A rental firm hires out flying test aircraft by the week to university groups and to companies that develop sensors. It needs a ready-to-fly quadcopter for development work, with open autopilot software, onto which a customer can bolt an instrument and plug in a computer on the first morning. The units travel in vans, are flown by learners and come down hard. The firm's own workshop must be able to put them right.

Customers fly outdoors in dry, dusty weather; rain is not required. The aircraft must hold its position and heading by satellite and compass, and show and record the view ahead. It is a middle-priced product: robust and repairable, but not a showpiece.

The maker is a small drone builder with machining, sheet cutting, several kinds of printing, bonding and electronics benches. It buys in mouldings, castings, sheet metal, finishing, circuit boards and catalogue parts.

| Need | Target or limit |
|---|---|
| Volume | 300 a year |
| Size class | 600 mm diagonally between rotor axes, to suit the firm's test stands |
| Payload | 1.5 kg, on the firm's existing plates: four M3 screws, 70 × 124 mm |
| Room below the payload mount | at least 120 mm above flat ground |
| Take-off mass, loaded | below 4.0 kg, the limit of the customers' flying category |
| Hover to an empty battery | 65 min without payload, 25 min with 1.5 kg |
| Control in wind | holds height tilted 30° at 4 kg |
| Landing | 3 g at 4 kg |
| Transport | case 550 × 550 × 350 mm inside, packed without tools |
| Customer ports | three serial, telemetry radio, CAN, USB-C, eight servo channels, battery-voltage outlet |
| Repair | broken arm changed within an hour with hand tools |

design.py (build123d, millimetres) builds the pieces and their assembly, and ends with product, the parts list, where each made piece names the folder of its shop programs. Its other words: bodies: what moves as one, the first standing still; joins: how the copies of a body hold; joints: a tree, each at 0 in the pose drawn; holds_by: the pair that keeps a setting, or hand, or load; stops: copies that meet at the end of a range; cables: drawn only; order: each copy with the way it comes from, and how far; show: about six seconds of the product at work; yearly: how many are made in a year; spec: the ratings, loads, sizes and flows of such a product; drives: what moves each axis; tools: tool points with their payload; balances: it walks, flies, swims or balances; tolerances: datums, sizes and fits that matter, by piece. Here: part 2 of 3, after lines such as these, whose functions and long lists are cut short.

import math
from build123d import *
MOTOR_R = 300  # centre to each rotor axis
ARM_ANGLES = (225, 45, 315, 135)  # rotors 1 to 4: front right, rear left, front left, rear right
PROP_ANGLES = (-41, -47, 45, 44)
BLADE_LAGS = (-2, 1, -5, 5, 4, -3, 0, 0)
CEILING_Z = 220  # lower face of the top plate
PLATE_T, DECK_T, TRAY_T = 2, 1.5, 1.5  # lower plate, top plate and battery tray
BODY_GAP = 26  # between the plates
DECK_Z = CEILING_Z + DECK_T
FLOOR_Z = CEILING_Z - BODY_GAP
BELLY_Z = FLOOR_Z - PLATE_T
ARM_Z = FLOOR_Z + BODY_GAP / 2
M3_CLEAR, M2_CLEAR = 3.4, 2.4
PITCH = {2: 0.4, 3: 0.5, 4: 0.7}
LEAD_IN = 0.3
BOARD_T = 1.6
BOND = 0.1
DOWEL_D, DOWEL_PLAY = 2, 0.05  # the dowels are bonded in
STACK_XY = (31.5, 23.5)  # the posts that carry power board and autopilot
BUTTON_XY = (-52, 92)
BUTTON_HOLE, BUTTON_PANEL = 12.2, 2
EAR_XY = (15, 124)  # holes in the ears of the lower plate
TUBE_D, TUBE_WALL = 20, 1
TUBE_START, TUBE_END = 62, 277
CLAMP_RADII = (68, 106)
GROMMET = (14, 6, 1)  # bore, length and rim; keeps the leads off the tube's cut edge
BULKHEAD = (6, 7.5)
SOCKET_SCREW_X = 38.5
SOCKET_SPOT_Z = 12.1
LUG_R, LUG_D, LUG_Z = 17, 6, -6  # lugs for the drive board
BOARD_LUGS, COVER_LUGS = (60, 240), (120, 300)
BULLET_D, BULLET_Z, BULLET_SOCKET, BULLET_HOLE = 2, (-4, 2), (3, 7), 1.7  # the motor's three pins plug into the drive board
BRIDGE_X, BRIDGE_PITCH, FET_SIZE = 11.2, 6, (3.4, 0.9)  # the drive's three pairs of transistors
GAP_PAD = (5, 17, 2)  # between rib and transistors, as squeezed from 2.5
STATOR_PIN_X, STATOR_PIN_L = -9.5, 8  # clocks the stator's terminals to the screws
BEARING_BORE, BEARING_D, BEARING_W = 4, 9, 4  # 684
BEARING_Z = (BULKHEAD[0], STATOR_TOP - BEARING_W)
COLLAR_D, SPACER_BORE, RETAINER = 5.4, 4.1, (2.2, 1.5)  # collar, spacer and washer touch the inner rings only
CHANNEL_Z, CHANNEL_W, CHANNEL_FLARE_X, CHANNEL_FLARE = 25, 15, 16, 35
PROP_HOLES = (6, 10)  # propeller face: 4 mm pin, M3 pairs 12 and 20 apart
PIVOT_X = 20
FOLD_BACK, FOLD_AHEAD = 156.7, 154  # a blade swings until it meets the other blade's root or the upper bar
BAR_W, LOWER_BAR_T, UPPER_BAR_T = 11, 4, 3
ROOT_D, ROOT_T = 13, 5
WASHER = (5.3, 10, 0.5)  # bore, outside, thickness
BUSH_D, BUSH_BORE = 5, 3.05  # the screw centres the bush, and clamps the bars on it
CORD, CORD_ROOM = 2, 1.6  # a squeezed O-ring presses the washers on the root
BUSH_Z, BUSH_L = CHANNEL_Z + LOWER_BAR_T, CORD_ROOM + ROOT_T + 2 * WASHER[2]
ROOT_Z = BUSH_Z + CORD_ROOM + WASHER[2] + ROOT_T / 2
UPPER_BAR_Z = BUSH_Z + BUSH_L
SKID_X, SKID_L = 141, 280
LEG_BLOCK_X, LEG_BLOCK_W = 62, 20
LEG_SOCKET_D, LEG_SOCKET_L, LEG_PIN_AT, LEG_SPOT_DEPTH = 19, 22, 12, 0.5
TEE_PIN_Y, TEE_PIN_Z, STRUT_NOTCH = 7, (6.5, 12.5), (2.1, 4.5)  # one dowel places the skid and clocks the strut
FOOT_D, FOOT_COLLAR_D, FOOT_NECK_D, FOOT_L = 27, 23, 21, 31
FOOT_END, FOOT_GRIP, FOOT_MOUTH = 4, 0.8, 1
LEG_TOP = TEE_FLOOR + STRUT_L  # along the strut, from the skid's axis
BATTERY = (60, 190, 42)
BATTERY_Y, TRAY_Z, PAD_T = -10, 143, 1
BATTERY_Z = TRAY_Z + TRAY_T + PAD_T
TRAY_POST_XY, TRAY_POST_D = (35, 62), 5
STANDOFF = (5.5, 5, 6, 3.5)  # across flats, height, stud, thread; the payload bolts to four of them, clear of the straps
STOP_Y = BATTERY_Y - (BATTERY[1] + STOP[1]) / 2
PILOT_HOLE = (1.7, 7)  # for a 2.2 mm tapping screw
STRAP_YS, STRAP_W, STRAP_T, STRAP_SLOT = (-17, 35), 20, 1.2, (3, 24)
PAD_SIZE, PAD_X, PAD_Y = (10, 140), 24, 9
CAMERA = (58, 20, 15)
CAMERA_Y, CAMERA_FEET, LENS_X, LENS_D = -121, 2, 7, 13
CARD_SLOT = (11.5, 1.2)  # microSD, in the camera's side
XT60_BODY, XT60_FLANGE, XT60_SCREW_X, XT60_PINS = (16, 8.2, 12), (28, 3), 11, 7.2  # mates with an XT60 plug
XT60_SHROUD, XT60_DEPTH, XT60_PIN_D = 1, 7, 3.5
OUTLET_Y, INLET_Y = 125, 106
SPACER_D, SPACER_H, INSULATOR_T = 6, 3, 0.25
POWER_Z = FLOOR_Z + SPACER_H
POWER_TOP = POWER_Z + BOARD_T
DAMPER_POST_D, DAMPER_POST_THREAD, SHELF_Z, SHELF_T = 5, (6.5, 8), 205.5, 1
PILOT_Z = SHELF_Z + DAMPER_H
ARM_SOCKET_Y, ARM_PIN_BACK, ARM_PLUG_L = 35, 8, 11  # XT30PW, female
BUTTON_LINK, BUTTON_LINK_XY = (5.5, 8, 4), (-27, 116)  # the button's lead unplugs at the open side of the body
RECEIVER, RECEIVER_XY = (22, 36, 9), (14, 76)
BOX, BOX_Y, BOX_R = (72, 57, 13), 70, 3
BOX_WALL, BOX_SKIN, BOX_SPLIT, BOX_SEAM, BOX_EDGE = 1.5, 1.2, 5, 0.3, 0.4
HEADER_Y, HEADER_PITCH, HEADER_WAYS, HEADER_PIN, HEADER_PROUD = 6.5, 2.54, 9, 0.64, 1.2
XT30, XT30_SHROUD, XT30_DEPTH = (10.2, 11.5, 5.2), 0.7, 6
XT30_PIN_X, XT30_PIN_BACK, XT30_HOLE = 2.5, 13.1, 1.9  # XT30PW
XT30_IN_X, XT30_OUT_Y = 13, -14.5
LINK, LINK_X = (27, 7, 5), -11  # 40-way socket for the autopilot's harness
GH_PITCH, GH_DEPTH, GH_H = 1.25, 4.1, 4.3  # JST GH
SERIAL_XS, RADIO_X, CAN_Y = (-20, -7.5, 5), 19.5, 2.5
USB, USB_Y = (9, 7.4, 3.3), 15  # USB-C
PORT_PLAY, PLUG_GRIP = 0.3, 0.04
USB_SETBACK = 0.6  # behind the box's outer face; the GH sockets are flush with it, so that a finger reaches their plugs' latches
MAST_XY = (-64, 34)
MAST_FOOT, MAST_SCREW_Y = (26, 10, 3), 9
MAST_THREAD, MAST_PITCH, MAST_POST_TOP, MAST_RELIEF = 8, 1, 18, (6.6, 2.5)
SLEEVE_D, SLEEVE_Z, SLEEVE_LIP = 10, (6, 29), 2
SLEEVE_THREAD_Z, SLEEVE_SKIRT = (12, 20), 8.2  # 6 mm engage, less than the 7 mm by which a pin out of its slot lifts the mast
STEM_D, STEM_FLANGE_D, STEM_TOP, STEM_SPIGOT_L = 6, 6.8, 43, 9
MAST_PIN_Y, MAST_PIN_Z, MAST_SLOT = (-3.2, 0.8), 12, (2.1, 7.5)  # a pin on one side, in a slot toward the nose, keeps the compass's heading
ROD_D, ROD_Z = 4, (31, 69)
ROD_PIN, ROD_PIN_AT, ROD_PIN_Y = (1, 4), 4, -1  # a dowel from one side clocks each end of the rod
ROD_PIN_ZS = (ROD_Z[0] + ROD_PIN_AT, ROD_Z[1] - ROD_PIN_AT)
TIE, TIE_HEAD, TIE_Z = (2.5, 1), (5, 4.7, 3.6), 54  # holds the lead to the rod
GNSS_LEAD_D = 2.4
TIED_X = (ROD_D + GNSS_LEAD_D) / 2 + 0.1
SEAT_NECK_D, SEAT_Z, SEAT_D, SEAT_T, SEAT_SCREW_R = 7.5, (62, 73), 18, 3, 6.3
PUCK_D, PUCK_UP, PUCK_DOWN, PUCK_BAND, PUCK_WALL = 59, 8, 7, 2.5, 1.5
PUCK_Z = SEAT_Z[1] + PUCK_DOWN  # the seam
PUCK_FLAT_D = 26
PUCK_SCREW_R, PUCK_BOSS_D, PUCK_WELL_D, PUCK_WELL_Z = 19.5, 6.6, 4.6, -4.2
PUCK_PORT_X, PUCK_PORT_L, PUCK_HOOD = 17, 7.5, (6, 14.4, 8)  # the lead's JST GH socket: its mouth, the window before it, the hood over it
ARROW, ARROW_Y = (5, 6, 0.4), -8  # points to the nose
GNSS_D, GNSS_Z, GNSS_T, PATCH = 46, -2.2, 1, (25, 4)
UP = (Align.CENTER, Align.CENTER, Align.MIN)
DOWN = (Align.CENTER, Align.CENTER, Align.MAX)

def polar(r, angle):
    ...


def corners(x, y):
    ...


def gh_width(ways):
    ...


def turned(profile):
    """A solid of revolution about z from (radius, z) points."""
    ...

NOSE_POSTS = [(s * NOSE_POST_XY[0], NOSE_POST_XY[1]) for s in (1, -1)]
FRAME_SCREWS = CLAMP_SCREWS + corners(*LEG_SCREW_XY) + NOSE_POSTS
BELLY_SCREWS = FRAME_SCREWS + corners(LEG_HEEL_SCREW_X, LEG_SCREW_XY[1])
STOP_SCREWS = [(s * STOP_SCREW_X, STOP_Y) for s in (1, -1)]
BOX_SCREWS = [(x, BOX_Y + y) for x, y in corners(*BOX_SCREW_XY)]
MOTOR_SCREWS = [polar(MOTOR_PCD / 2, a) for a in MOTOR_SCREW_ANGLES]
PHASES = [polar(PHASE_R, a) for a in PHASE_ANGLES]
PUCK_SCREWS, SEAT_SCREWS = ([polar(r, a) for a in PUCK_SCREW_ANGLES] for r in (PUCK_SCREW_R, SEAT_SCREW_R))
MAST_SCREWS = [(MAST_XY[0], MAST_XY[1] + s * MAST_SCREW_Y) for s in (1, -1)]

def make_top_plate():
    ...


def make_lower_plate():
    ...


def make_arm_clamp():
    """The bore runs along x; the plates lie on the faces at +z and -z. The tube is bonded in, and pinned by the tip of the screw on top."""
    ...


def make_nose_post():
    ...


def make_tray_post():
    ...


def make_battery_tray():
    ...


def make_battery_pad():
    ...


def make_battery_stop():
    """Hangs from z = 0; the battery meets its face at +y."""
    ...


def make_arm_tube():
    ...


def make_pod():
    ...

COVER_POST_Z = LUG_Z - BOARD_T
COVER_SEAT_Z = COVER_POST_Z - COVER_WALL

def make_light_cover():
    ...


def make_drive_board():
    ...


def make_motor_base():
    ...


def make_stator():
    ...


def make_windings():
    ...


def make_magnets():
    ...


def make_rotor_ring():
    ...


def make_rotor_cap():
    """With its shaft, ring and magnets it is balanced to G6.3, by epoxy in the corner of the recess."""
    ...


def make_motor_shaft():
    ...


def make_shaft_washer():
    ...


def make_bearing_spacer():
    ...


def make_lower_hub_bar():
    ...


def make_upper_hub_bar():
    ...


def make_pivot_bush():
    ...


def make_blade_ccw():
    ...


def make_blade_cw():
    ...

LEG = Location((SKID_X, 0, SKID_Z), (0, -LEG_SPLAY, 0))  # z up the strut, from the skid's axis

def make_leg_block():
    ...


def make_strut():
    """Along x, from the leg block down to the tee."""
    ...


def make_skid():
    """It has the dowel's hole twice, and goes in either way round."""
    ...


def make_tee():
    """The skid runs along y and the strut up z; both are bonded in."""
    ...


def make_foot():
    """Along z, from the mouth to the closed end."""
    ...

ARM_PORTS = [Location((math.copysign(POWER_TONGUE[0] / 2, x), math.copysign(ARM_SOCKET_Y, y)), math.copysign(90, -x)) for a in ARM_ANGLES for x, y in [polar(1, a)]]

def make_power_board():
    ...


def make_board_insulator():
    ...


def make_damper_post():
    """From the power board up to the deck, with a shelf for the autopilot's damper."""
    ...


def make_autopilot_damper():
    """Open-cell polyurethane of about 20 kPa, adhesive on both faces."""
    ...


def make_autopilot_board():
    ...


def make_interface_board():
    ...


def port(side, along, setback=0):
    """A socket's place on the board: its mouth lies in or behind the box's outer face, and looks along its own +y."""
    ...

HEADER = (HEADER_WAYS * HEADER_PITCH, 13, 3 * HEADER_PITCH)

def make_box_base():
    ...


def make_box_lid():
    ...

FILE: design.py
# ================================================================ mast and satellite receiver
def make_mast_foot():
    length, width, t = MAST_FOOT
    r, (neck_d, neck_l) = MAST_THREAD / 2, MAST_RELIEF
    with BuildPart() as foot:
        add(turned([(0, 0), (length / 2, 0), (length / 2, t), (neck_d / 2, t), (neck_d / 2, t + neck_l), (r, t + neck_l), (r, MAST_POST_TOP - 0.7), (r - 0.7, MAST_POST_TOP), (0, MAST_POST_TOP)]))
        Box(width, 2 * length, 2 * MAST_POST_TOP, mode=Mode.INTERSECT)
        Hole(ROD_D / 2)
        with Locations((0, 0, MAST_POST_TOP)):
            Box(MAST_SLOT[0], MAST_THREAD, MAST_SLOT[1], align=(Align.CENTER, Align.MAX, Align.MAX), mode=Mode.SUBTRACT)
        with Locations((0, MAST_SCREW_Y), (0, -MAST_SCREW_Y)):
            Hole(M3_CLEAR / 2)
    return foot.part


def make_mast_sleeve():
    (low, top), (start, end), r, core, lip = SLEEVE_Z, SLEEVE_THREAD_Z, SLEEVE_D / 2, (MAST_THREAD - MAST_PITCH) / 2, (STEM_D + 0.2) / 2
    return turned([(SLEEVE_SKIRT / 2, low), (r - 0.2, low), (r, low + 0.2), (r, top - LEAD_IN), (r - LEAD_IN, top), (lip, top), (lip, top - SLEEVE_LIP), (core, top - SLEEVE_LIP),
                   (core, end), (MAST_THREAD / 2, end), (MAST_THREAD / 2, start), (SLEEVE_SKIRT / 2, start)])


def rod_pin_hole(z):
    with BuildPart() as hole:
        with Locations(Location((0, ROD_PIN_Y, z), (-90, 0, 0))):
            Cylinder((ROD_PIN[0] + DOWEL_PLAY) / 2, SLEEVE_D, align=UP)
    return hole.part


def make_mast_stem():
    low, spigot, flange_top, bore = MAST_POST_TOP - STEM_SPIGOT_L, (ROD_D - BOND) / 2, SLEEVE_Z[1] - SLEEVE_LIP, (ROD_D + BOND) / 2
    with BuildPart() as stem:
        add(turned([(0, low), (spigot - LEAD_IN, low), (spigot, low + LEAD_IN), (spigot, MAST_POST_TOP), (STEM_FLANGE_D / 2, MAST_POST_TOP), (STEM_FLANGE_D / 2, flange_top), (STEM_D / 2, flange_top),
                    (STEM_D / 2, STEM_TOP - LEAD_IN), (STEM_D / 2 - LEAD_IN, STEM_TOP), (bore, STEM_TOP), (bore, ROD_Z[0]), (0, ROD_Z[0])]))
        with Locations(Location((0, MAST_PIN_Y[1], MAST_PIN_Z), (90, 0, 0))):
            Cylinder((DOWEL_D + DOWEL_PLAY) / 2, ROD_D, align=UP, mode=Mode.SUBTRACT)
        add(rod_pin_hole(ROD_PIN_ZS[0]), mode=Mode.SUBTRACT)
    return stem.part


def make_mast_rod():
    with BuildPart() as rod:
        Cylinder(ROD_D / 2, ROD_Z[1] - ROD_Z[0], align=UP)
        add([rod_pin_hole(z - ROD_Z[0]) for z in ROD_PIN_ZS], mode=Mode.SUBTRACT)
    return rod.part


def make_mast_seat():
    (low, top), neck, bore = SEAT_Z, SEAT_NECK_D / 2, (ROD_D + BOND) / 2
    with BuildPart() as seat:
        add(turned([(bore, low), (neck - LEAD_IN, low), (neck, low + LEAD_IN), (neck, top - SEAT_T), (SEAT_D / 2 - LEAD_IN, top - SEAT_T), (SEAT_D / 2, top - SEAT_T + LEAD_IN), (SEAT_D / 2, top), (0, top),
                    (0, ROD_Z[1]), (bore, ROD_Z[1])]))
        with Locations(*[(x, y, top) for x, y in SEAT_SCREWS]):
            Hole(2 / 2)
        add(rod_pin_hole(ROD_PIN_ZS[1]), mode=Mode.SUBTRACT)
    return seat.part


def puck_dome(inset):
    r, top = PUCK_D / 2 - inset, PUCK_UP - inset
    with BuildPart() as dome:
        with BuildSketch(Plane.XZ) as section:
            with BuildLine():
                Polyline((0, top), (0, 0), (r, 0), (r, PUCK_BAND - inset / 2))
                TangentArc((0, top), (r, PUCK_BAND - inset / 2), tangent=(1, 0))
            make_face()
            fillet(section.vertices().group_by(Axis.X)[-1].sort_by(Axis.Y)[-1], 2.5 - inset)
        revolve(axis=Axis.Z)
    return dome.part


def puck_dish(inset):
    r, low = PUCK_D / 2 - inset, inset - PUCK_DOWN
    with BuildPart() as dish:
        with BuildSketch(Plane.XZ) as section:
            with BuildLine():
                Polyline((PUCK_FLAT_D / 2, low), (0, low), (0, 0), (r, 0), (r, inset / 2 - PUCK_BAND))
                TangentArc((PUCK_FLAT_D / 2, low), (r, inset / 2 - PUCK_BAND), tangent=(1, 0))
            make_face()
            fillet(section.vertices().group_by(Axis.X)[-1].sort_by(Axis.Y)[0], 2.5 - inset)
        revolve(axis=Axis.Z)
    return dish.part


def make_puck_lid():
    with BuildPart() as lid:
        with Locations(*[(x, y, GNSS_Z + GNSS_T) for x, y in PUCK_SCREWS]):
            Cylinder(5 / 2, 6, align=UP)
        add(puck_dome(0) - puck_dome(PUCK_WALL))
        with Locations(*[(x, y, GNSS_Z + GNSS_T) for x, y in PUCK_SCREWS]):
            Cylinder(PILOT_HOLE[0] / 2, 5.6, align=UP, mode=Mode.SUBTRACT)
        with BuildPart(mode=Mode.SUBTRACT):
            width, length, depth = ARROW
            with BuildSketch():
                with Locations((0, ARROW_Y)):
                    Polygon((0, -length), (width / 2, 0), (-width / 2, 0), align=None)
            extrude(amount=PUCK_UP + 1)
            add(puck_dome(depth), mode=Mode.SUBTRACT)
    return lid.part


def make_puck_base():
    lip = PUCK_D / 2 - PUCK_WALL
    with BuildPart() as base:
        with Locations(*[(x, y, GNSS_Z) for x, y in PUCK_SCREWS]):
            Cylinder(PUCK_BOSS_D / 2, PUCK_DOWN, align=DOWN)
        add(puck_dish(0), mode=Mode.INTERSECT)
        add(puck_dish(0) - puck_dish(PUCK_WALL))
        add(turned([(lip + 0.5, 0), (lip - 0.2, 0), (lip - 0.2, 0.8), (lip - 1.2, 0.8), (lip - 1.2, -2.2), (lip + 0.5, -1.2)]))  # the lip that centres the lid
        with Locations(*PUCK_SCREWS, *SEAT_SCREWS):
            Hole(M2_CLEAR / 2)
        with Locations(*[(x, y, PUCK_WELL_Z) for x, y in PUCK_SCREWS]):
            Cylinder(PUCK_WELL_D / 2, PUCK_DOWN, align=DOWN, mode=Mode.SUBTRACT)
        # the hood over the lead's socket, and the window through which its plug goes in
        length, width, drop = PUCK_HOOD
        with BuildSketch(Plane.XY.offset(-drop)):
            with Locations((PUCK_PORT_X + length / 2, 0)):
                RectangleRounded(length, width, 1)
        extrude(amount=drop + PUCK_WELL_Z)
        with Locations((PUCK_PORT_X, 0, GNSS_Z)):
            Box(2 * (GH_DEPTH + PORT_PLAY), gh_width(6) + 2 * PORT_PLAY, GH_H + PORT_PLAY, align=DOWN, mode=Mode.SUBTRACT)
            Box(PUCK_PORT_L, gh_width(6) + 2 * PORT_PLAY, drop, align=(Align.MAX, Align.CENTER, Align.MAX), mode=Mode.SUBTRACT)
    return base.part


# ================================================================ bought parts
def screw(size, length, head_d, head_h, key, button=False):
    r, tip = size / 2, size * 0.12
    with BuildPart() as body:
        with BuildSketch(Plane.XZ):
            with BuildLine():
                Polyline((0, head_h), (0, -length), (r - tip, -length), (r, tip - length), (r, 0), (head_d / 2, 0), (head_d / 2, head_h * (0.15 if button else 0.9)))
                if button:
                    RadiusArc((head_d / 2, head_h * 0.15), (key * 0.62, head_h), -head_d * 0.55)
                    Line((key * 0.62, head_h), (0, head_h))
                else:
                    Polyline((head_d / 2, head_h * 0.9), (head_d / 2 - head_h * 0.1, head_h), (0, head_h))
            make_face()
        revolve(axis=Axis.Z)
        with BuildSketch(Plane.XY.offset(head_h)):
            RegularPolygon(key / 2, 6, major_radius=False)
        extrude(amount=-head_h * 0.6, mode=Mode.SUBTRACT)
    return body.part


def make_button_screw(length):
    return screw(3, length, 5.7, 1.65, 2, button=True)  # ISO 7380 M3


def make_deck_screw():
    return screw(3, 6, 5.5, 3, 2.5)  # ISO 4762 M3 x 6


def make_cap_screw(length):
    return screw(2, length, 3.8, 2, 1.5)  # ISO 4762 M2


def make_puck_screw():
    return turned([(0, -8), (0.2, -8), (1.1, -6.2), (1.1, 0), (2.1, 0), (2.1, 1), (1.4, 1.8), (0, 1.8)])  # pan head, 2.2 x 8


def ring(bore, outside, height):
    with BuildPart() as body:
        Cylinder(outside / 2, height, align=UP)
        Hole(bore / 2)
    return body.part


def make_lead_grommet():
    """Its rim lies on z = 0, and its neck is squeezed into the tube above."""
    (bore, length, rim), neck = GROMMET, TUBE_D / 2 - TUBE_WALL + 0.1
    return turned([(bore / 2 + rim, -rim), (TUBE_D / 2, -rim), (TUBE_D / 2, 0), (neck, 0), (neck, length - rim - 1), (neck - 0.5, length - rim), (neck - 1, length - rim), (bore / 2, 0)])


def make_gap_pad():
    """Lies on the drive board, and flows round its three upper transistors."""
    with BuildPart() as pad:
        with Locations((BRIDGE_X, 0)):
            Box(*GAP_PAD, align=UP)
            with GridLocations(0, BRIDGE_PITCH, 1, 3):
                Box(FET_SIZE[0], *FET_SIZE, align=UP, mode=Mode.SUBTRACT)
    return pad.part


def make_phase_socket():
    (outside, height), bore, tail = BULLET_SOCKET, BULLET_D / 2, BULLET_HOLE / 2 - 0.1
    return turned([(0, -BOARD_T - 1), (tail, -BOARD_T - 1), (tail, 0), (outside / 2, 0), (outside / 2, height), (bore + 0.4, height), (bore, height - 0.6), (bore, 1), (0, 1)])


def make_payload_standoff():
    """The hexagon stands on z = 0, and the stud points down."""
    (across, height, stud, depth), pitch = STANDOFF, PITCH[3]
    with BuildPart() as standoff:
        Cylinder(0.59 * across, height, align=UP)
        chamfer(standoff.edges().filter_by(GeomType.CIRCLE), 0.08 * across)
        with BuildSketch():
            RegularPolygon(across / 2, 6, major_radius=False, rotation=30)
        extrude(amount=height, mode=Mode.INTERSECT)
        with Locations((0, 0, height)):
            Cylinder(3 / 2, depth, align=DOWN, mode=Mode.SUBTRACT)
        Cylinder(3 / 2 - 0.65 * pitch, 1.5 * pitch, align=DOWN)  # undercut
        with Locations((0, 0, -1.5 * pitch)):
            Cylinder(3 / 2, stud - 1.5 * pitch, align=DOWN)
        chamfer(standoff.edges().group_by(Axis.Z)[0], 0.6 * pitch)
    return standoff.part


def make_o_ring():
    with BuildPart() as o_ring:
        Torus((BUSH_D + CORD) / 2, CORD / 2)
    return o_ring.part


def make_dowel(d, length):
    with BuildPart() as pin:  # ISO 2338
        Cylinder(d / 2, length, align=UP)
        chamfer(pin.edges().filter_by(GeomType.CIRCLE), d / 10)
    return pin.part


def make_cable_tie():
    """Drawn round the rod at the origin and the lead beside it."""
    (width, t), bundle = TIE, TIED_X + (GNSS_LEAD_D - ROD_D) / 2 + 0.1
    with BuildPart() as tie:
        with Locations((0, (ROD_D + TIE_HEAD[2]) / 2, 0)):
            Box(TIE_HEAD[0], TIE_HEAD[2], TIE_HEAD[1])
        with BuildSketch():
            with Locations((bundle / 2, 0)):
                SlotCenterToCenter(bundle, ROD_D + 2 * t)
                SlotCenterToCenter(bundle, ROD_D, mode=Mode.SUBTRACT)
        extrude(amount=width / 2, both=True)
    return tie.part


def make_lock_nut():
    with BuildPart() as nut:  # ISO 10511 M3
        with BuildSketch():
            RegularPolygon(5.5 / 2, 6, major_radius=False)
        extrude(amount=2.6)
        Cylinder(5.3 / 2, 4, align=UP)
        Hole(3 / 2)
    return nut.part


def make_battery():
    with BuildPart() as pack:
        Box(*BATTERY, align=UP)
        fillet(pack.edges(), 3)
    return pack.part


def make_strap():
    low, top = TRAY_Z - BATTERY_Z, BATTERY[2]
    with BuildPart() as strap:
        with BuildSketch(Plane.XZ) as loop:
            with Locations((0, (low + top) / 2)):
                Rectangle(BATTERY[0], top - low)
            fillet(loop.vertices().group_by(Axis.Y)[-1], 3)
            inside = loop.sketch
            offset(amount=STRAP_T)
            add(inside, mode=Mode.SUBTRACT)
        extrude(amount=STRAP_W / 2, both=True)
    return strap.part


def make_camera():
    """z = 0 on its feet; it looks along -y."""
    w, d, h = CAMERA
    with BuildPart() as camera:
        with BuildSketch(Plane.XZ):
            with Locations((0, -CAMERA_FEET - h / 2)):
                RectangleRounded(w, h, 2)
        extrude(amount=d / 2, both=True)
        with BuildSketch(Plane.XZ.offset(d / 2)):
            with Locations((0, -CAMERA_FEET - h / 2)):
                RectangleRounded(w - 3, h - 2, 1.5)
        extrude(amount=-0.8, mode=Mode.SUBTRACT)
        with Locations(Location((LENS_X, 0.8 - d / 2, -CAMERA_FEET - h / 2), (90, 0, 0))):
            add(turned([(0, 0), (LENS_D / 2 - 0.5, 0), (LENS_D / 2 - 0.5, 2.5), (4.5, 2.5), (2, 1.2), (0, 1.8)]))
        with Locations(*[(s * EAR_XY[0], -EAR_XY[1] - CAMERA_Y) for s in (1, -1)]):
            Cylinder(3.5, CAMERA_FEET, align=DOWN)
            Cylinder(3 / 2, 5.5, align=DOWN, mode=Mode.SUBTRACT)
        with Locations((w / 2, 0, -CAMERA_FEET - h / 2)):
            Box(4, *CARD_SLOT, mode=Mode.SUBTRACT)
    return camera.part


def xt_face(width, height):
    """The keyed outline of an XT plug: one end is cut to a point."""
    with BuildSketch() as face:
        Rectangle(width, height)
        chamfer(face.vertices().group_by(Axis.X)[-1], height * 0.3)
        fillet(face.vertices().group_by(Axis.X)[0], height * 0.15)
    return face.sketch


XT60_NOSE = (XT60_BODY[0] - 2 * XT60_SHROUD, XT60_BODY[1] - 2 * XT60_SHROUD)


def xt60_flange(width):
    """It bears on z = 0 from below."""
    with BuildPart() as flange:
        with BuildSketch():
            SlotOverall(XT60_FLANGE[0], width)
            with Locations((XT60_SCREW_X, 0), (-XT60_SCREW_X, 0)):
                Circle(2 / 2, mode=Mode.SUBTRACT)
        extrude(amount=-XT60_FLANGE[1])
    return flange.part


def make_battery_inlet():
    """Male; its mouth is flush with the plate."""
    (w, d, h), mouth = XT60_BODY, Plane.XY.offset(PLATE_T)
    with BuildPart() as inlet:
        extrude(mouth * xt_face(w, d), amount=-h)
        add(xt60_flange(d))
        extrude(mouth * xt_face(*XT60_NOSE), amount=-XT60_DEPTH, mode=Mode.SUBTRACT)
        with Locations((XT60_PINS / 2, 0, PLATE_T), (-XT60_PINS / 2, 0, PLATE_T)):
            Cylinder(XT60_PIN_D / 2, XT60_DEPTH, align=DOWN)
    return inlet.part


def make_deck_socket():
    """Female; its nose is flush with the deck, and a plug's shroud goes down into the groove round it."""
    (w, d, h), mouth, wall = XT60_BODY, Plane.XY.offset(DECK_T), 2 * (PORT_PLAY + XT60_SHROUD)
    with BuildPart() as outlet:
        extrude(xt_face(w + wall, d + wall), amount=DECK_T - h)
        add(xt60_flange(d + wall))
        extrude(mouth * xt_face(w + PORT_PLAY, d + PORT_PLAY), amount=-XT60_DEPTH, mode=Mode.SUBTRACT)
        extrude(mouth * xt_face(*XT60_NOSE), amount=-XT60_DEPTH)
        extrude(mouth * xt_face(XT60_NOSE[0] - 1, XT60_NOSE[1] - 1), amount=-0.5, mode=Mode.SUBTRACT)
        with Locations((XT60_PINS / 2, 0, DECK_T), (-XT60_PINS / 2, 0, DECK_T)):
            Cylinder(XT60_PIN_D / 2 + 0.5, XT60_DEPTH, align=DOWN)
            Cylinder(XT60_PIN_D / 2, XT60_DEPTH, align=DOWN, mode=Mode.SUBTRACT)
    return outlet.part


def make_battery_plug():
    mouth = Plane.XY.offset(PLATE_T)
    with BuildPart() as plug:
        extrude(mouth * xt_face(*XT60_BODY[:2]), amount=9)
        extrude(mouth * xt_face(*XT60_NOSE), amount=-XT60_DEPTH)
        with Locations((XT60_PINS / 2, 0, PLATE_T), (-XT60_PINS / 2, 0, PLATE_T)):
            Cylinder(XT60_PIN_D / 2, XT60_DEPTH, align=DOWN, mode=Mode.SUBTRACT)
    return plug.part


def socket(width, depth, height, wall, hollow):
    """A board socket standing on z = 0, its mouth at y = 0."""
    with BuildPart() as body:
        Box(width, depth, height, align=(Align.CENTER, Align.MAX, Align.MIN))
        with Locations((0, 0, height / 2)):
            Box(width - 2 * wall, 2 * hollow, height - 2 * wall, mode=Mode.SUBTRACT)
    return body.part


def xt30_nose(way):
    """The female's keyed nose with its two bores, from y = 0 along +y or -y; it is also the hollow of the male. Its pointed end is minus."""
    w, _, h = XT30
    with BuildPart() as nose:
        with BuildSketch(Plane.XZ):
            with Locations(Location((0, h / 2), 180 if way > 0 else 0)):
                add(xt_face(w - 2 * XT30_SHROUD, h - 2 * XT30_SHROUD))
                with GridLocations(2 * XT30_PIN_X, 0, 2, 1):
                    Circle(1, mode=Mode.SUBTRACT)
        extrude(amount=-way * XT30_DEPTH)
    return nose.part


def xt30_board_body(depth, pin_back):
    """A housing behind y = 0, with two pins bent down through the board."""
    w, _, h = XT30
    with BuildPart() as body:
        Box(w, depth, h, align=(Align.CENTER, Align.MAX, Align.MIN))
        with Locations((XT30_PIN_X, -pin_back, h / 2), (-XT30_PIN_X, -pin_back, h / 2)):
            Cylinder(0.8, h, align=DOWN)
            with Locations((0, -1, 0)):
                Cylinder(1, pin_back - depth + 1, rotation=(-90, 0, 0), align=UP)
    return body.part


def xt30_grip(length):
    """A plug's housing, before y = 0."""
    w, _, h = XT30
    with BuildPart() as plug:
        Box(w, length, h, align=(Align.CENTER, Align.MIN, Align.MIN))
        chamfer(plug.edges().filter_by(Axis.Y), XT30_SHROUD)
        with Locations(*[(0, length - y, h) for y in (1, 2.6, 4.2)]):
            Box(w - 3, 0.8, 0.6, mode=Mode.SUBTRACT)  # finger grip
    return plug.part


def make_xt30_socket():
    with BuildPart() as body:
        add(xt30_board_body(XT30[1], XT30_PIN_BACK))
        add(xt30_nose(-1), mode=Mode.SUBTRACT)
    return body.part


def make_xt30_plug():
    with BuildPart() as plug:
        add([xt30_grip(8.5), xt30_nose(-1)])
    return plug.part


def make_arm_socket():
    with BuildPart() as body:
        add([xt30_board_body(ARM_PIN_BACK - 1.5, ARM_PIN_BACK), xt30_nose(1)])
    return body.part


def make_arm_plug():
    with BuildPart() as plug:
        add(xt30_grip(ARM_PLUG_L))
        add(xt30_nose(1), mode=Mode.SUBTRACT)
    return plug.part


def crimp_plug(size, grip):
    w, _, h = size
    with BuildPart() as plug:
        Box(w, grip, h, align=(Align.CENTER, Align.MIN, Align.MIN))
        with Locations((0, -2, h / 2)):
            Box(w - 1.2 + PLUG_GRIP, 4, h - 1.2 + PLUG_GRIP)
    return plug.part


def make_pwm_header():
    w, d, h = HEADER
    with BuildPart() as header:
        with Locations((0, -6, 0)):
            Box(w, d - 6, h, align=(Align.CENTER, Align.MAX, Align.MIN))
        with BuildSketch(Plane.XZ.offset(6)):
            with Locations((0, h / 2)):
                with GridLocations(HEADER_PITCH, HEADER_PITCH, HEADER_WAYS, 3):
                    Rectangle(HEADER_PIN, HEADER_PIN)
        extrude(amount=-5.8)
    return header.part


def make_servo_plug():
    with BuildPart() as plug:
        with Locations((0, -6, HEADER[2] / 2)):
            Box(2.5, 14, HEADER[2], align=(Align.CENTER, Align.MIN, Align.CENTER))
        with BuildSketch(Plane.XZ.offset(6)):
            with Locations((0, HEADER[2] / 2)):
                with GridLocations(HEADER_PITCH, HEADER_PITCH, 1, 3):
                    Rectangle(HEADER_PIN - PLUG_GRIP, HEADER_PIN - PLUG_GRIP)
        extrude(amount=-6, mode=Mode.SUBTRACT)
    return plug.part


def make_usb_socket():
    w, d, h = USB
    with BuildPart() as shell:
        with BuildSketch(Plane.XZ):
            with Locations((0, h / 2)):
                RectangleRounded(w, h, 1.3)
        extrude(amount=d)
        with BuildSketch(Plane.XZ):
            with Locations((0, h / 2)):
                RectangleRounded(w - 0.6, h - 0.7, 1.1)
                Rectangle(6.7, 0.7, mode=Mode.SUBTRACT)
        extrude(amount=6, mode=Mode.SUBTRACT)
    return shell.part


def make_gnss_module():
    with BuildPart() as module:
        Cylinder(GNSS_D / 2, GNSS_T, align=UP)
        with BuildSketch(Plane.XY.offset(GNSS_T)):
            RectangleRounded(PATCH[0], PATCH[0], 3)
        extrude(amount=PATCH[1])
        with Locations((2, 0)):
            Box(12, 8, 2.4, align=DOWN)
        with Locations(Location((PUCK_PORT_X, 0, -GH_H), 90)):
            add(socket(gh_width(6), GH_DEPTH, GH_H, 0.6, 3))
        with Locations(*PUCK_SCREWS):
            Hole(M2_CLEAR / 2)
    return module.part


def make_receiver():
    with BuildPart() as case:
        Box(*RECEIVER, align=UP)
        fillet(case.edges().filter_by(Axis.Z), 2)
    return case.part


def make_button_body():
    with BuildPart() as body:  # 12 mm panel push button
        add(turned([(0, -18), (5, -18), (5, -12), (6, -12), (6, 0), (7, 0), (7, 0.7), (6.2, 1.5), (4.6, 1.5), (4.6, -2.6), (0, -2.6)]))
        with Locations((2.5, 0, -18), (-2.5, 0, -18)):
            Box(0.5, 2.2, 5, align=DOWN)
    return body.part


def make_button_cap():
    with BuildPart() as cap:
        with Locations((0, 0, -1)):
            Cylinder(4.5, 2.8, align=UP)
        fillet(cap.edges().sort_by(Axis.Z)[-1], 0.25)
    return cap.part


def make_button_nut():
    with BuildPart() as nut:
        with BuildSketch(Plane.XY.offset(-BUTTON_PANEL)):
            RegularPolygon(7, 6, major_radius=False)
            Circle(6.04, mode=Mode.SUBTRACT)
        extrude(amount=-3)
    return nut.part


# ================================================================ places
FLIP = Rot(180, 0, 0)
ARMS = [Location((0, 0, ARM_Z), a) for a in ARM_ANGLES]
PODS = [arm * Pos(MOTOR_R, 0, 0) for arm in ARMS]
ROTORS = [Location(pod.position, a) for pod, a in zip(PODS, PROP_ANGLES)]
PIVOTS = [rotor * Rot(0, 0, a) * Pos(PIVOT_X, 0, 0) for rotor in ROTORS for a in (0, 180)]
BLADES = [pivot * Location((0, 0, ROOT_Z), lag) for pivot, lag in zip(PIVOTS, BLADE_LAGS)]
SIDES = [Rot(0, 0, 0), Rot(0, 0, 180)]
LEGS = [side * LEG for side in SIDES]
BOX_AT = Pos(0, BOX_Y, DECK_Z)
MAST_AT = Pos(*MAST_XY, DECK_Z)
PUCK_AT = MAST_AT * Pos(0, 0, PUCK_Z)
OUTLET_AT = Pos(0, OUTLET_Y, CEILING_Z)

INLET_AT = Pos(0, INLET_Y, FLOOR_Z) * FLIP
PPM_Y = HEADER_Y - (HEADER_WAYS - 1) / 2 * HEADER_PITCH
ARM_PLUGS = [Pos(0, 0, POWER_TOP) * place for place in ARM_PORTS]
BUTTON_LINK_AT = Location((*BUTTON_LINK_XY, FLOOR_Z), 90)

if __name__ == "__main__":
    m3x4, m3x5, m3x6, m3x8, m3x10, m3x12, m3x14, m3x25 = (make_button_screw(length) for length in (4, 5, 6, 8, 10, 12, 14, 25))
    m2x4, m2x5, m2x6, m2x8, m2x10 = (make_cap_screw(length) for length in (4, 5, 6, 8, 10))
    lock_nut, xt30_socket, tapping_screw = make_lock_nut(), make_xt30_socket(), make_puck_screw()

    def copies(piece, places):
        return [place * piece for place in places]

    def at(points, z, turn=Rot(0, 0, 0)):
        return [Pos(x, y, z) * turn for x, y in points]

    assembly = Compound(children=[
        Pos(0, 0, BELLY_Z) * make_lower_plate(),  # Lower plate-1
        Pos(0, 0, CEILING_Z) * make_top_plate(),  # Top plate-1
        *copies(make_arm_clamp(), [arm * Pos(r, 0, 0) for arm in ARMS for r in CLAMP_RADII]),  # Arm clamp
        *copies(make_nose_post(), at(NOSE_POSTS, FLOOR_Z)),  # Nose post
        *copies(make_deck_screw(), at(FRAME_SCREWS, DECK_Z)),  # Deck screw, thread lock
        *copies(m3x6, at(BELLY_SCREWS, BELLY_Z, FLIP)),  # Belly screw, thread lock
        *copies(make_arm_tube(), [arm * Pos(TUBE_START, 0, 0) for arm in ARMS]),  # Arm tube
        *copies(make_lead_grommet(), [arm * Pos(TUBE_START, 0, 0) * Rot(0, 90, 0) for arm in ARMS]),  # Lead grommet
        *copies(m3x5, [arm * Pos(r, 0, BODY_GAP / 2) for arm in ARMS for r in CLAMP_RADII]),  # Tube screw, thread lock
        *copies(make_pod(), PODS),  # Pod
        *copies(m3x4, [pod * Pos(-SOCKET_SCREW_X, 0, SOCKET_SPOT_Z) for pod in PODS]),  # Socket screw, thread lock
        *copies(make_drive_board(), [pod * Pos(0, 0, COVER_POST_Z) for pod in PODS]),  # Drive board
        *copies(make_phase_socket(), [pod * Pos(x, y, LUG_Z) for pod in PODS for x, y in PHASES]),  # Phase socket
        *copies(make_gap_pad(), [pod * Pos(0, 0, LUG_Z) for pod in PODS]),  # Thermal pad
        *copies(m2x6, [pod * Pos(*polar(LUG_R, a), COVER_POST_Z) * FLIP for pod in PODS for a in BOARD_LUGS]),  # Drive board screw, thread lock
        *copies(make_light_cover(), PODS),  # Light cover
        *copies(m2x8, [pod * Pos(*polar(LUG_R, a), COVER_SEAT_Z) * FLIP for pod in PODS for a in COVER_LUGS]),  # Light cover screw, nylon patch
        *copies(make_motor_base(), PODS),  # Motor base
        *copies(m3x6, [pod * Pos(x, y, BULKHEAD[0]) * FLIP for pod in PODS for x, y in MOTOR_SCREWS]),  # Motor screw, thread lock
        *copies(make_dowel(DOWEL_D, STATOR_PIN_L), [pod * Pos(STATOR_PIN_X, 0, BULKHEAD[1]) for pod in PODS]),  # Stator pin
        *copies(make_stator(), PODS),  # Motor stator
        *copies(make_windings(), PODS),  # Motor windings
        *copies(ring(6, BEARING_D, BEARING_W), [pod * Pos(0, 0, z) for pod in PODS for z in BEARING_Z]),  # Bearing outer ring
        *copies(ring(BEARING_BORE, 5.6, BEARING_W), [rotor * Pos(0, 0, z) for rotor in ROTORS for z in BEARING_Z]),  # Bearing inner ring
        *copies(make_bearing_spacer(), [rotor * Pos(0, 0, BEARING_Z[0] + BEARING_W) for rotor in ROTORS]),  # Bearing spacer
        *copies(make_motor_shaft(), ROTORS),  # Motor shaft
        *copies(make_rotor_cap(), ROTORS),  # Rotor cap
        *copies(make_rotor_ring(), ROTORS),  # Rotor ring
        *copies(make_magnets(), ROTORS),  # Motor magnets
        *copies(make_shaft_washer(), [rotor * Pos(0, 0, BEARING_Z[0] - RETAINER[1]) for rotor in ROTORS]),  # Shaft washer
        *copies(m2x6, [rotor * Pos(0, 0, BEARING_Z[0] - RETAINER[1]) * FLIP for rotor in ROTORS]),  # Shaft screw, thread lock
        *copies(make_lower_hub_bar(), [rotor * Pos(0, 0, CHANNEL_Z) for rotor in ROTORS]),  # Lower hub bar
        *copies(make_upper_hub_bar(), [rotor * Pos(0, 0, UPPER_BAR_Z) for rotor in ROTORS]),  # Upper hub bar
        *copies(m3x8, [rotor * Pos(s * PROP_HOLES[1], 0, BUSH_Z) for rotor in ROTORS for s in (1, -1)]),  # Hub screw, thread lock
        *copies(make_pivot_bush(), [pivot * Pos(0, 0, BUSH_Z) for pivot in PIVOTS]),  # Pivot bush
        *copies(make_o_ring(), [pivot * Pos(0, 0, BUSH_Z + CORD_ROOM / 2) for pivot in PIVOTS]),  # Pivot O-ring
        *copies(ring(*WASHER), [pivot * Pos(0, 0, z) for pivot in PIVOTS for z in (BUSH_Z + CORD_ROOM, ROOT_Z + ROOT_T / 2)]),  # Friction washer
        *copies(m3x14, [pivot * Pos(0, 0, UPPER_BAR_Z + UPPER_BAR_T) for pivot in PIVOTS]),  # Pivot screw, thread lock
        *copies(make_blade_ccw(), BLADES[:4]),  # Propeller blade CCW
        *copies(make_blade_cw(), BLADES[4:]),  # Propeller blade CW
        *copies(make_leg_block(), [side * Pos(LEG_BLOCK_X, 0, FLOOR_Z) for side in SIDES]),  # Leg block
        *copies(make_strut(), [leg * Pos(0, 0, LEG_TOP) * Rot(0, 90, 0) for leg in LEGS]),  # Strut
        *copies(m3x25, [leg * Pos(LEG_SOCKET_D / 2 - LEG_SPOT_DEPTH, 0, LEG_TOP - LEG_PIN_AT) * Rot(0, 90, 0) for leg in LEGS]),  # Strut screw
        *copies(lock_nut, [leg * Pos(LEG_SPOT_DEPTH - LEG_SOCKET_D / 2, 0, LEG_TOP - LEG_PIN_AT) * Rot(0, -90, 0) for leg in LEGS]),  # Strut nut
        *copies(make_tee(), LEGS),  # Tee
        *copies(make_dowel(DOWEL_D, TEE_PIN_Z[1] - TEE_PIN_Z[0]), [leg * Pos(0, TEE_PIN_Y, TEE_PIN_Z[0]) for leg in LEGS]),  # Tee pin
        *copies(make_skid(), [leg * Pos(0, -SKID_L / 2, 0) * Rot(0, 0, 90) for leg in LEGS]),  # Skid
        *copies(make_foot(), [leg * Rot(turn, 0, 0) * Pos(0, 0, SKID_L / 2 + FOOT_END - FOOT_L) for leg in LEGS for turn in (-90, 90)]),  # Foot
        *copies(make_tray_post(), at(corners(*TRAY_POST_XY), TRAY_Z + TRAY_T)),  # Tray post
        *copies(m3x6, at(corners(*TRAY_POST_XY), FLOOR_Z)),  # Tray screw, thread lock
        *copies(make_payload_standoff(), at(corners(*TRAY_POST_XY), TRAY_Z, FLIP)),  # Payload standoff, thread lock
        Pos(0, 0, TRAY_Z) * make_battery_tray(),  # Battery tray-1
        *copies(make_battery_pad(), at([(PAD_X, PAD_Y), (-PAD_X, PAD_Y)], TRAY_Z + TRAY_T)),  # Battery pad
        Pos(0, BATTERY_Y, BATTERY_Z) * make_battery(),  # Battery-1
        Pos(0, STOP_Y, BELLY_Z) * make_battery_stop(),  # Battery stop-1
        *copies(tapping_screw, at(STOP_SCREWS, FLOOR_Z)),  # Stop screw
        *copies(make_strap(), at([(0, y) for y in STRAP_YS], BATTERY_Z)),  # Battery strap
        INLET_AT * make_battery_inlet(),  # Battery inlet-1
        INLET_AT * make_battery_plug(),  # Battery plug-1
        OUTLET_AT * make_deck_socket(),  # Deck socket-1
        *copies(m2x5, [place * Pos(s * XT60_SCREW_X, 0, t) for place, t in ((INLET_AT, PLATE_T), (OUTLET_AT, DECK_T)) for s in (1, -1)]),  # XT60 screw, nylon patch
        Pos(0, CAMERA_Y, BELLY_Z) * make_camera(),  # Camera-1
        *copies(m3x6, at([(s * EAR_XY[0], -EAR_XY[1]) for s in (1, -1)], FLOOR_Z)),  # Camera screw, nylon patch
        Pos(*RECEIVER_XY, FLOOR_Z) * make_receiver(),  # Radio receiver-1
        Pos(0, 0, FLOOR_Z) * make_board_insulator(),  # Board insulator-1
        *copies(ring(3.2, SPACER_D, SPACER_H), at(corners(*STACK_XY), FLOOR_Z)),  # Board spacer
        Pos(0, 0, POWER_Z) * make_power_board(),  # Power board-1
        *copies(make_arm_socket(), ARM_PLUGS),  # Arm socket
        *copies(make_arm_plug(), ARM_PLUGS),  # Arm plug
        *copies(m3x12, at(corners(*STACK_XY), BELLY_Z, FLIP)),  # Power board screw, thread lock
        *copies(make_damper_post(), at(corners(*STACK_XY), POWER_TOP)),  # Damper post
        *copies(make_autopilot_damper(), at(corners(*STACK_XY), SHELF_Z)),  # Autopilot damper
        *copies(m3x6, at(corners(*STACK_XY), DECK_Z)),  # Damper screw, thread lock
        Pos(0, 0, PILOT_Z) * make_autopilot_board(),  # Autopilot board-1
        BUTTON_LINK_AT * socket(*BUTTON_LINK, 0.6, 4),  # Button socket-1
        BUTTON_LINK_AT * crimp_plug(BUTTON_LINK, 5),  # Button plug-1
        Pos(*BUTTON_XY, DECK_Z) * make_button_body(),  # Power button body-1
        Pos(*BUTTON_XY, DECK_Z) * make_button_cap(),  # Power button cap-1
        Pos(*BUTTON_XY, CEILING_Z + BUTTON_PANEL) * make_button_nut(),  # Power button nut-1
        BOX_AT * make_box_base(),  # Box base-1
        BOX_AT * Pos(0, 0, BOX_SPLIT - BOARD_T) * make_interface_board(),  # Interface board-1
        BOX_AT * make_box_lid(),  # Box lid-1
        *copies(m2x10, at(BOX_SCREWS, CEILING_Z, FLIP)),  # Box screw, thread lock
        BOX_AT * port("front", XT30_IN_X) * xt30_socket,  # Feed socket-1
        BOX_AT * port("front", XT30_IN_X) * make_xt30_plug(),  # Feed plug-1
        BOX_AT * port("left", XT30_OUT_Y) * xt30_socket,  # Payload socket-1
        BOX_AT * port("front", LINK_X) * socket(*LINK, 0.6, 4),  # Harness socket-1
        BOX_AT * port("front", LINK_X) * crimp_plug(LINK, 2.5),  # Harness plug-1
        BOX_AT * port("left", HEADER_Y, -HEADER_PROUD) * make_pwm_header(),  # PWM header-1
        BOX_AT * port("left", PPM_Y, -HEADER_PROUD) * make_servo_plug(),  # Receiver plug-1
        *copies(socket(gh_width(6), GH_DEPTH, GH_H, 0.6, 3), [BOX_AT * port("rear", x) for x in SERIAL_XS]),  # Serial socket
        BOX_AT * port("rear", RADIO_X) * socket(gh_width(5), GH_DEPTH, GH_H, 0.6, 3),  # Radio socket-1
        BOX_AT * port("right", CAN_Y) * socket(gh_width(4), GH_DEPTH, GH_H, 0.6, 3),  # CAN socket-1
        BOX_AT * port("right", USB_Y, USB_SETBACK) * make_usb_socket(),  # USB socket-1
        MAST_AT * make_mast_foot(),  # Mast foot-1
        *copies(m3x10, at(MAST_SCREWS, DECK_Z + MAST_FOOT[2])),  # Mast screw
        *copies(lock_nut, at(MAST_SCREWS, CEILING_Z, FLIP)),  # Mast nut
        MAST_AT * make_mast_stem(),  # Mast stem-1
        MAST_AT * Location((0, MAST_PIN_Y[1], MAST_PIN_Z), (90, 0, 0)) * make_dowel(DOWEL_D, MAST_PIN_Y[1] - MAST_PIN_Y[0]),  # Mast pin-1
        MAST_AT * make_mast_sleeve(),  # Mast sleeve-1
        MAST_AT * Pos(0, 0, ROD_Z[0]) * make_mast_rod(),  # Mast rod-1
        *copies(make_dowel(*ROD_PIN), [MAST_AT * Location((0, ROD_PIN_Y, z), (-90, 0, 0)) for z in ROD_PIN_ZS]),  # Rod pin
        MAST_AT * Pos(0, 0, TIE_Z) * make_cable_tie(),  # Cable tie-1
        MAST_AT * make_mast_seat(),  # Mast seat-1
        PUCK_AT * make_puck_base(),  # Puck base-1
        *copies(m2x4, [PUCK_AT * Pos(x, y, PUCK_WALL - PUCK_DOWN) for x, y in SEAT_SCREWS]),  # Seat screw, thread lock
        PUCK_AT * Pos(0, 0, GNSS_Z) * make_gnss_module(),  # GNSS module-1
        PUCK_AT * make_puck_lid(),  # Puck lid-1
        *copies(tapping_screw, [PUCK_AT * Pos(x, y, PUCK_WELL_Z) * FLIP for x, y in PUCK_SCREWS]),  # Puck screw
    ])


# ================================================================ product
def names(piece, *numbers):
    return [f"{piece}-{n}" for n in numbers]


def share(piece, each, k):
    """The copies that belong to the k-th arm, leg or pivot, counted from 1."""
    return names(piece, *range(each * (k - 1) + 1, each * k + 1))


def blade_name(p):
    return f"Propeller blade CCW-{p}" if p <= 4 else f"Propeller blade CW-{p - 4}"


def point(place, x=0, y=0, z=0):
    return [round(v, 3) for v in (place * Pos(x, y, z)).position]


def way(place, x, y, z):
    return [round(v, 6) for v in (place * Pos(x, y, z)).position - place.position]


def made(name, material, finish, **more):
    return {name: {"folder": name.lower().replace(" ", "_"), "material": material, "finish": finish, **more}}


def bought(name, what, finish, **more):
    return {name: {"bought": what, "finish": finish, **more}}


def thread(size, start, end, male=False, pitch=None):
    return {"male": male, "d": size, "pitch": pitch or PITCH[size], "from": list(start), "to": list(end)}


def put(what, direction=None, travel=20, **more):
    step = {"put": [what] if isinstance(what, str) else what, **more}
    return {**step, "from": list(direction), "travel": travel} if direction else step


def cable(d, finish, *points):
    """A lead on the frame through the points, leaving each midway between the directions of the stretches before and after it."""
    spots = [Vector(*p) for p in points]
    ways = [((spots[min(k + 1, len(spots) - 1)] - p).normalized() if k + 1 < len(spots) else Vector()) + ((p - spots[k - 1]).normalized() if k else Vector()) for k, p in enumerate(spots)]
    return {"d": d, "finish": finish, "through": [["frame", [round(v, 2) for v in p], [round(v, 3) for v in w.normalized()]] for p, w in zip(spots, ways)]}


CARBON = "phenolic laminate"
ALU, STRONG_ALU = "aluminium 6061-T6", "aluminium 7075-T6"
WEAVE, BLACK, SCREW = "#1d1e21 plastic", "black anodised", "blackened steel"
MOTOR = "brushless outrunner motor kit 4006, 340 KV, 22.8 V, 20 A, 18 slots, 24 poles, sensorless, 2 mm pin terminals, class H wire, N42SH magnets"
BUTTON = "panel push button 12 mm, momentary, flush, 2 A"
ABOVE, BELOW = (0, 0, 1), (0, 0, -1)
FOUR, EIGHT = range(1, 5), range(1, 9)
XT60_THREADS = [thread(2, (s * XT60_SCREW_X, 0, 0), (s * XT60_SCREW_X, 0, -XT60_FLANGE[1])) for s in (1, -1)]
SOCKETS = ["Feed socket-1", "Payload socket-1", "Harness socket-1", "PWM header-1", *names("Serial socket", 1, 2, 3), "Radio socket-1", "CAN socket-1", "USB socket-1"]

PIECES = {
    **made("Lower plate", CARBON, WEAVE), **made("Top plate", CARBON, WEAVE), **made("Battery tray", CARBON, WEAVE),
    **made("Arm tube", CARBON, WEAVE), **made("Strut", CARBON, WEAVE), **made("Skid", CARBON, WEAVE), **made("Mast rod", CARBON, WEAVE),
    **made("Arm clamp", ALU, BLACK), **made("Nose post", ALU, BLACK), **made("Tray post", ALU, BLACK),
    **made("Damper post", ALU, BLACK), **made("Autopilot damper", "foam", "#3a3a3c plastic"), **made("Board insulator", "PET", "black plastic"), **made("Battery stop", "PA12", "black plastic"),
    **made("Pod", ALU, "grey anodised"), **made("Light cover", "PC", "#dfe6f7 plastic"),
    **made("Motor base", ALU, BLACK), **made("Motor shaft", "stainless steel 420", "stainless steel"),
    **made("Bearing spacer", "stainless steel 303", "stainless steel"), **made("Shaft washer", "stainless steel 303", "stainless steel"),
    **made("Rotor cap", ALU, "grey anodised"), **made("Rotor ring", "free-cutting steel 11SMnPb30", "blackened steel"),
    **made("Lower hub bar", STRONG_ALU, BLACK), **made("Upper hub bar", STRONG_ALU, BLACK), **made("Pivot bush", "stainless steel 303", "stainless steel"),
    **made("Propeller blade CCW", "PA6-GF30", "#3b3d44 plastic"), **made("Propeller blade CW", "PA6-GF30", "#3b3d44 plastic"),
    **made("Leg block", ALU, "grey anodised"), **made("Tee", ALU, "grey anodised"), **made("Foot", "rubber EPDM", "black rubber"), **made("Battery pad", "rubber EPDM", "black rubber"),
    **made("Box base", ALU, "grey anodised"), **made("Box lid", ALU, "grey anodised"),
    **made("Mast foot", ALU, BLACK, threads=[thread(MAST_THREAD, (0, 0, MAST_POST_TOP), (0, 0, MAST_FOOT[2] + MAST_RELIEF[1]), True, MAST_PITCH)]),
    **made("Mast sleeve", ALU, BLACK, threads=[thread(MAST_THREAD, (0, 0, SLEEVE_THREAD_Z[0]), (0, 0, SLEEVE_THREAD_Z[1]), False, MAST_PITCH)]),
    **made("Mast stem", ALU, BLACK), **made("Mast seat", ALU, BLACK), **made("Puck base", "PA12", "black plastic"), **made("Puck lid", "PA12", "black plastic"),
    **made("Drive board", "FR4", "green plastic"), **made("Power board", "FR4", "green plastic"), **made("Autopilot board", "FR4", "green plastic"), **made("Interface board", "FR4", "green plastic"),
    **{name: {"bought": size, "finish": SCREW} for size, group in {
        "ISO4762 M3x6": ("Deck screw, thread lock",),
        "ISO7380 M3x4": ("Socket screw, thread lock",), "ISO7380 M3x6": ("Belly screw, thread lock", "Motor screw, thread lock", "Tray screw, thread lock", "Camera screw, nylon patch", "Damper screw, thread lock"),
        "ISO7380 M3x8": ("Hub screw, thread lock",), "ISO7380 M3x10": ("Mast screw",), "ISO7380 M3x12": ("Power board screw, thread lock",), "ISO7380 M3x14": ("Pivot screw, thread lock",), "ISO7380 M3x25": ("Strut screw",),
        "ISO4762 M2x4": ("Seat screw, thread lock",), "ISO4762 M2x5": ("XT60 screw, nylon patch",), "ISO4762 M2x6": ("Drive board screw, thread lock", "Shaft screw, thread lock"), "ISO4762 M2x8": ("Light cover screw, nylon patch",), "ISO4762 M2x10": ("Box screw, thread lock",),
        "TAPPING 2.2x8": ("Puck screw", "Stop screw")}.items() for name in group},
    **bought("Tube screw, thread lock", "ISO7380 M3x5", "stainless steel"),
    **{name: {"bought": size} for name, size in (("Strut nut", "ISO10511 M3"), ("Mast nut", "ISO10511 M3"), ("Stator pin", "ISO2338 2x8"), ("Tee pin", "ISO2338 2x6"), ("Mast pin", "ISO2338 2x4"), ("Rod pin", "ISO2338 1x4"))},
    "Bearing outer ring": {"bought": "BEARING 684"}, "Bearing inner ring": {"bought": "BEARING 684"},
    **bought("Pivot O-ring", "ORING 5x2", "black rubber", material="rubber EPDM"),
    **bought("Cable tie", "black UV-stabilised nylon zip tie, 2.5 mm wide", "black plastic", material="pa66", grams=0.3),
    **bought("Lead grommet", "open rubber sleeve grommet for an 18 mm bore, 14 inside", "black rubber", material="rubber EPDM", grams=0.6),
    **bought("Thermal pad", "soft acrylic thermal gap pad 3 W/m K, 2.5 mm, self-adhesive, insulating", "#8d9097 rubber", material="filled acrylic rubber", grams=0.35),
    **bought("Payload standoff, thread lock", "male-female hexagon standoff M3 x 5 + 6, 5.5 across flats, brass", "blackened steel", material="brass", grams=1.23,
             threads=[thread(3, (0, 0, -1.5 * PITCH[3]), (0, 0, -STANDOFF[2]), True), thread(3, (0, 0, STANDOFF[1]), (0, 0, STANDOFF[1] - STANDOFF[3]))]),
    **bought("Friction washer", "ptfe washer M5, 5.3 x 10 x 0.5", "black plastic", material="PTFE", grams=0.06),
    **bought("Board spacer", "aluminium round spacer M3 x 3, plain, outside 6", "aluminium", material="aluminium", grams=0.16),
    **bought("Motor stator", MOTOR, "steel", material="laminated silicon steel", grams=27),
    **bought("Motor windings", MOTOR, "copper", material="copper", grams=16),
    **bought("Motor magnets", MOTOR, "nickel", material="neodymium magnets", grams=6),
    **bought("Battery", "lithium polymer battery pack 6S high voltage, 22.8 V, 10 Ah, 228 Wh, with protection and thermistor", "#d8dadd plastic", material="pouch cells in shrink sleeve", grams=1000),
    **bought("Battery strap", "hook-and-loop battery strap 20 x 300", "black fabric", material="fabric", grams=5),
    **bought("Battery inlet", "XT60 panel socket, male, 60 A, 100 A for a minute", "yellow plastic", material="nylon and brass", grams=6, threads=XT60_THREADS),
    **bought("Deck socket", "XT60 panel socket, female, 60 A", "#c9cacc plastic", material="nylon and brass", grams=6, threads=XT60_THREADS),
    **bought("Battery plug", "XT60 plug, female, 60 A, 100 A for a minute", "yellow plastic", material="nylon and brass", grams=4),
    **bought("Camera", "forward camera 1080p with microSD recorder and Wi-Fi video link, UART control, 5 V 2.5 W", "#26272b plastic", material="plastic case", grams=24,
             threads=[thread(3, (s * EAR_XY[0], -EAR_XY[1] - CAMERA_Y, 0), (s * EAR_XY[0], -EAR_XY[1] - CAMERA_Y, -5.5)) for s in (1, -1)]),
    **bought("Radio receiver", "radio control receiver 2.4 GHz, PPM, 5 V 0.3 W, with aerial lead", "black plastic", material="plastic case", grams=9),
    **bought("GNSS module", "GNSS receiver module with compass and 25 mm patch antenna, 5 V 0.3 W", "green plastic", material="FR4 and ceramic", grams=17),
    **bought("Power button body", BUTTON, "stainless steel", material="stainless steel 304", grams=5, threads=[thread(12, (0, 0, 0), (0, 0, -12), True, 0.75)]),
    **bought("Power button cap", BUTTON, "stainless steel", material="stainless steel 304", grams=0.8),
    **bought("Power button nut", BUTTON, "nickel", material="nickel brass", grams=1.1, threads=[thread(12, (0, 0, -BUTTON_PANEL), (0, 0, -BUTTON_PANEL - 3), False, 0.75)]),
    **bought("Feed socket", "XT30PW board socket, male, 15 A", "#f2b81c plastic", material="nylon and brass", grams=1.5),
    **bought("Payload socket", "XT30PW board socket, male, 15 A", "#f2b81c plastic", material="nylon and brass", grams=1.5),
    **bought("Feed plug", "XT30 plug, female, 15 A", "#f2b81c plastic", material="nylon and brass", grams=1.2),
    **bought("Arm socket", "XT30PW board socket, female, 15 A, 30 A for a minute", "#f2b81c plastic", material="nylon and brass", grams=1.4),
    **bought("Arm plug", "XT30 plug, male, 15 A, 30 A for a minute", "#f2b81c plastic", material="nylon and brass", grams=1),
    **bought("Phase socket", "bullet socket 2 mm for boards, gold-plated, 25 A", "brass", material="brass", grams=0.3),
    **bought("Button socket", "in-line crimp socket 2 ways, 2 mm, keyed", "white plastic", material="nylon and brass", grams=0.2),
    **bought("Button plug", "in-line crimp plug 2 ways, 2 mm, keyed", "white plastic", material="nylon and brass", grams=0.2),
    **bought("Harness socket", "board socket 2 x 20 ways, 1.25 mm, side entry", "white plastic", material="nylon and brass", grams=1),
    **bought("Harness plug", "crimp plug 2 x 20 ways, 1.25 mm", "white plastic", material="nylon and brass", grams=1),
    **bought("PWM header", "pin header 3 x 9, 2.54 mm, right angle", "black plastic", material="nylon and brass", grams=2.5),
    **bought("Receiver plug", "servo plug 3 ways, 2.54 mm", "black plastic", material="nylon and brass", grams=0.5),
    **bought("Serial socket", "JST GH board socket 6 ways, side entry", "white plastic", material="nylon and brass", grams=0.3),
    **bought("Radio socket", "JST GH board socket 5 ways, side entry", "white plastic", material="nylon and brass", grams=0.3),
    **bought("CAN socket", "JST GH board socket 4 ways, side entry", "white plastic", material="nylon and brass", grams=0.2),
    **bought("USB socket", "USB-C board socket, 16 pins", "nickel", material="steel and nylon", grams=0.8),
}


def rotor_copies(k):
    single = ("Motor shaft", "Bearing spacer", "Rotor cap", "Rotor ring", "Motor magnets", "Shaft washer", "Shaft screw, thread lock", "Lower hub bar", "Upper hub bar")
    paired = ("Bearing inner ring", "Hub screw, thread lock", "Pivot bush", "Pivot O-ring", "Pivot screw, thread lock")
    return [f"{piece}-{k}" for piece in single] + [copy for piece in paired for copy in share(piece, 2, k)] + share("Friction washer", 4, k)


def fold_ends(p):
    """Where the p-th blade meets the two fold_stops."""
    hand = 1 if p <= 4 else -1
    return -hand * FOLD_BACK - BLADE_LAGS[p - 1], hand * FOLD_AHEAD - BLADE_LAGS[p - 1]


def fold_stops(p):
    """The other blade, and the upper hub bar."""
    return blade_name(p + 1 if p % 2 else p - 1), f"Upper hub bar-{(p + 1) // 2}"


def arm_joins(k):
    return [[f"Motor stator-{k}", f"Motor base-{k}", "glue"], [f"Stator pin-{k}", f"Motor base-{k}", "glue"], *[[copy, f"Motor base-{k}", "glue"] for copy in share("Bearing outer ring", 2, k)],
            [f"Motor shaft-{k}", f"Rotor cap-{k}", "press"], [f"Rotor cap-{k}", f"Rotor ring-{k}", "glue"], [f"Motor magnets-{k}", f"Rotor ring-{k}", "glue"],
            *[[copy, f"Arm tube-{k}", "glue"] for copy in (f"Pod-{k}", *share("Arm clamp", 2, k))], [f"Lead grommet-{k}", f"Arm tube-{k}", "press"], [f"Thermal pad-{k}", f"Pod-{k}", "glue"],
            *[[copy, f"Drive board-{k}", "solder"] for copy in share("Phase socket", 3, k)], [f"Arm socket-{k}", "Power board-1", "solder"], [f"Arm plug-{k}", f"Arm socket-{k}", "press"]]


def leg_joins(k):
    return [*[[f"{piece}-{k}", f"Tee-{k}", "glue"] for piece in ("Strut", "Skid", "Tee pin")], *[[copy, f"Skid-{k}", "press"] for copy in share("Foot", 2, k)]]


def arm_steps(k):
    """The arm is built aside. Its bonds cure with pod and clamps lying on one flat plate, which sets the rotor's axis square to the body."""
    outward, inward = way(ARMS[k - 1], 1, 0, 0), way(ARMS[k - 1], -1, 0, 0)
    lower, upper = ([f"Bearing outer ring-{n}", f"Bearing inner ring-{n}"] for n in (2 * k - 1, 2 * k))
    inner, outer = share("Arm clamp", 2, k)
    return [
        {"group": f"bell {k}", "steps": [put(f"Rotor cap-{k}"), put(f"Motor shaft-{k}", BELOW), put(f"Rotor ring-{k}", BELOW), put(f"Motor magnets-{k}", BELOW)]},
        {"group": f"motor {k}", "steps": [put(f"Motor base-{k}"), put(f"Stator pin-{k}", ABOVE), put(upper, ABOVE), put([f"Motor stator-{k}", f"Motor windings-{k}"], ABOVE, 30), put(f"@bell {k}", ABOVE, 30),
                                          put(f"Bearing spacer-{k}", BELOW), put(lower, BELOW), put(f"Shaft washer-{k}", BELOW), put(f"Shaft screw, thread lock-{k}", BELOW)]},
        {"group": f"drive {k}", "steps": [put(f"Drive board-{k}"), put(share("Phase socket", 3, k), ABOVE)]},
        {"group": f"arm {k}", "steps": [put(f"Arm tube-{k}"), put(outer, inward, 55), put(inner, inward), put(share("Tube screw, thread lock", 2, k), ABOVE), put(f"Pod-{k}", outward, 35), put(f"Socket screw, thread lock-{k}", ABOVE),
                                        put(f"Lead grommet-{k}", inward), put(f"@motor {k}", ABOVE, 30), put(share("Motor screw, thread lock", 4, k), BELOW, 30), put(f"Thermal pad-{k}", BELOW),
                                        put(f"@drive {k}", BELOW), put(share("Drive board screw, thread lock", 2, k), BELOW), put(f"Light cover-{k}", BELOW), put(share("Light cover screw, nylon patch", 2, k), BELOW)]},
        put(f"@arm {k}", ABOVE, 40), put(share("Belly screw, thread lock", 4, k), BELOW), put(f"Arm plug-{k}", way(ARM_PLUGS[k - 1], 0, 1, 0), XT30_DEPTH + 1)]


def leg_steps(k):
    leg = LEGS[k - 1]
    up, down, fore, aft = way(leg, 0, 0, 1), way(leg, 0, 0, -1), way(leg, 0, 1, 0), way(leg, 0, -1, 0)
    return [
        {"group": f"leg {k}", "steps": [put(f"Tee-{k}"), put(f"Skid-{k}", fore, 160), put(f"Tee pin-{k}", up), put(f"Strut-{k}", up), put(f"Foot-{2 * k - 1}", fore, 35), put(f"Foot-{2 * k}", aft, 35)]},
        put(f"@leg {k}", down, 30), put(f"Strut screw-{k}", way(leg, 1, 0, 0), 30), put(f"Strut nut-{k}", way(leg, -1, 0, 0), 10)]
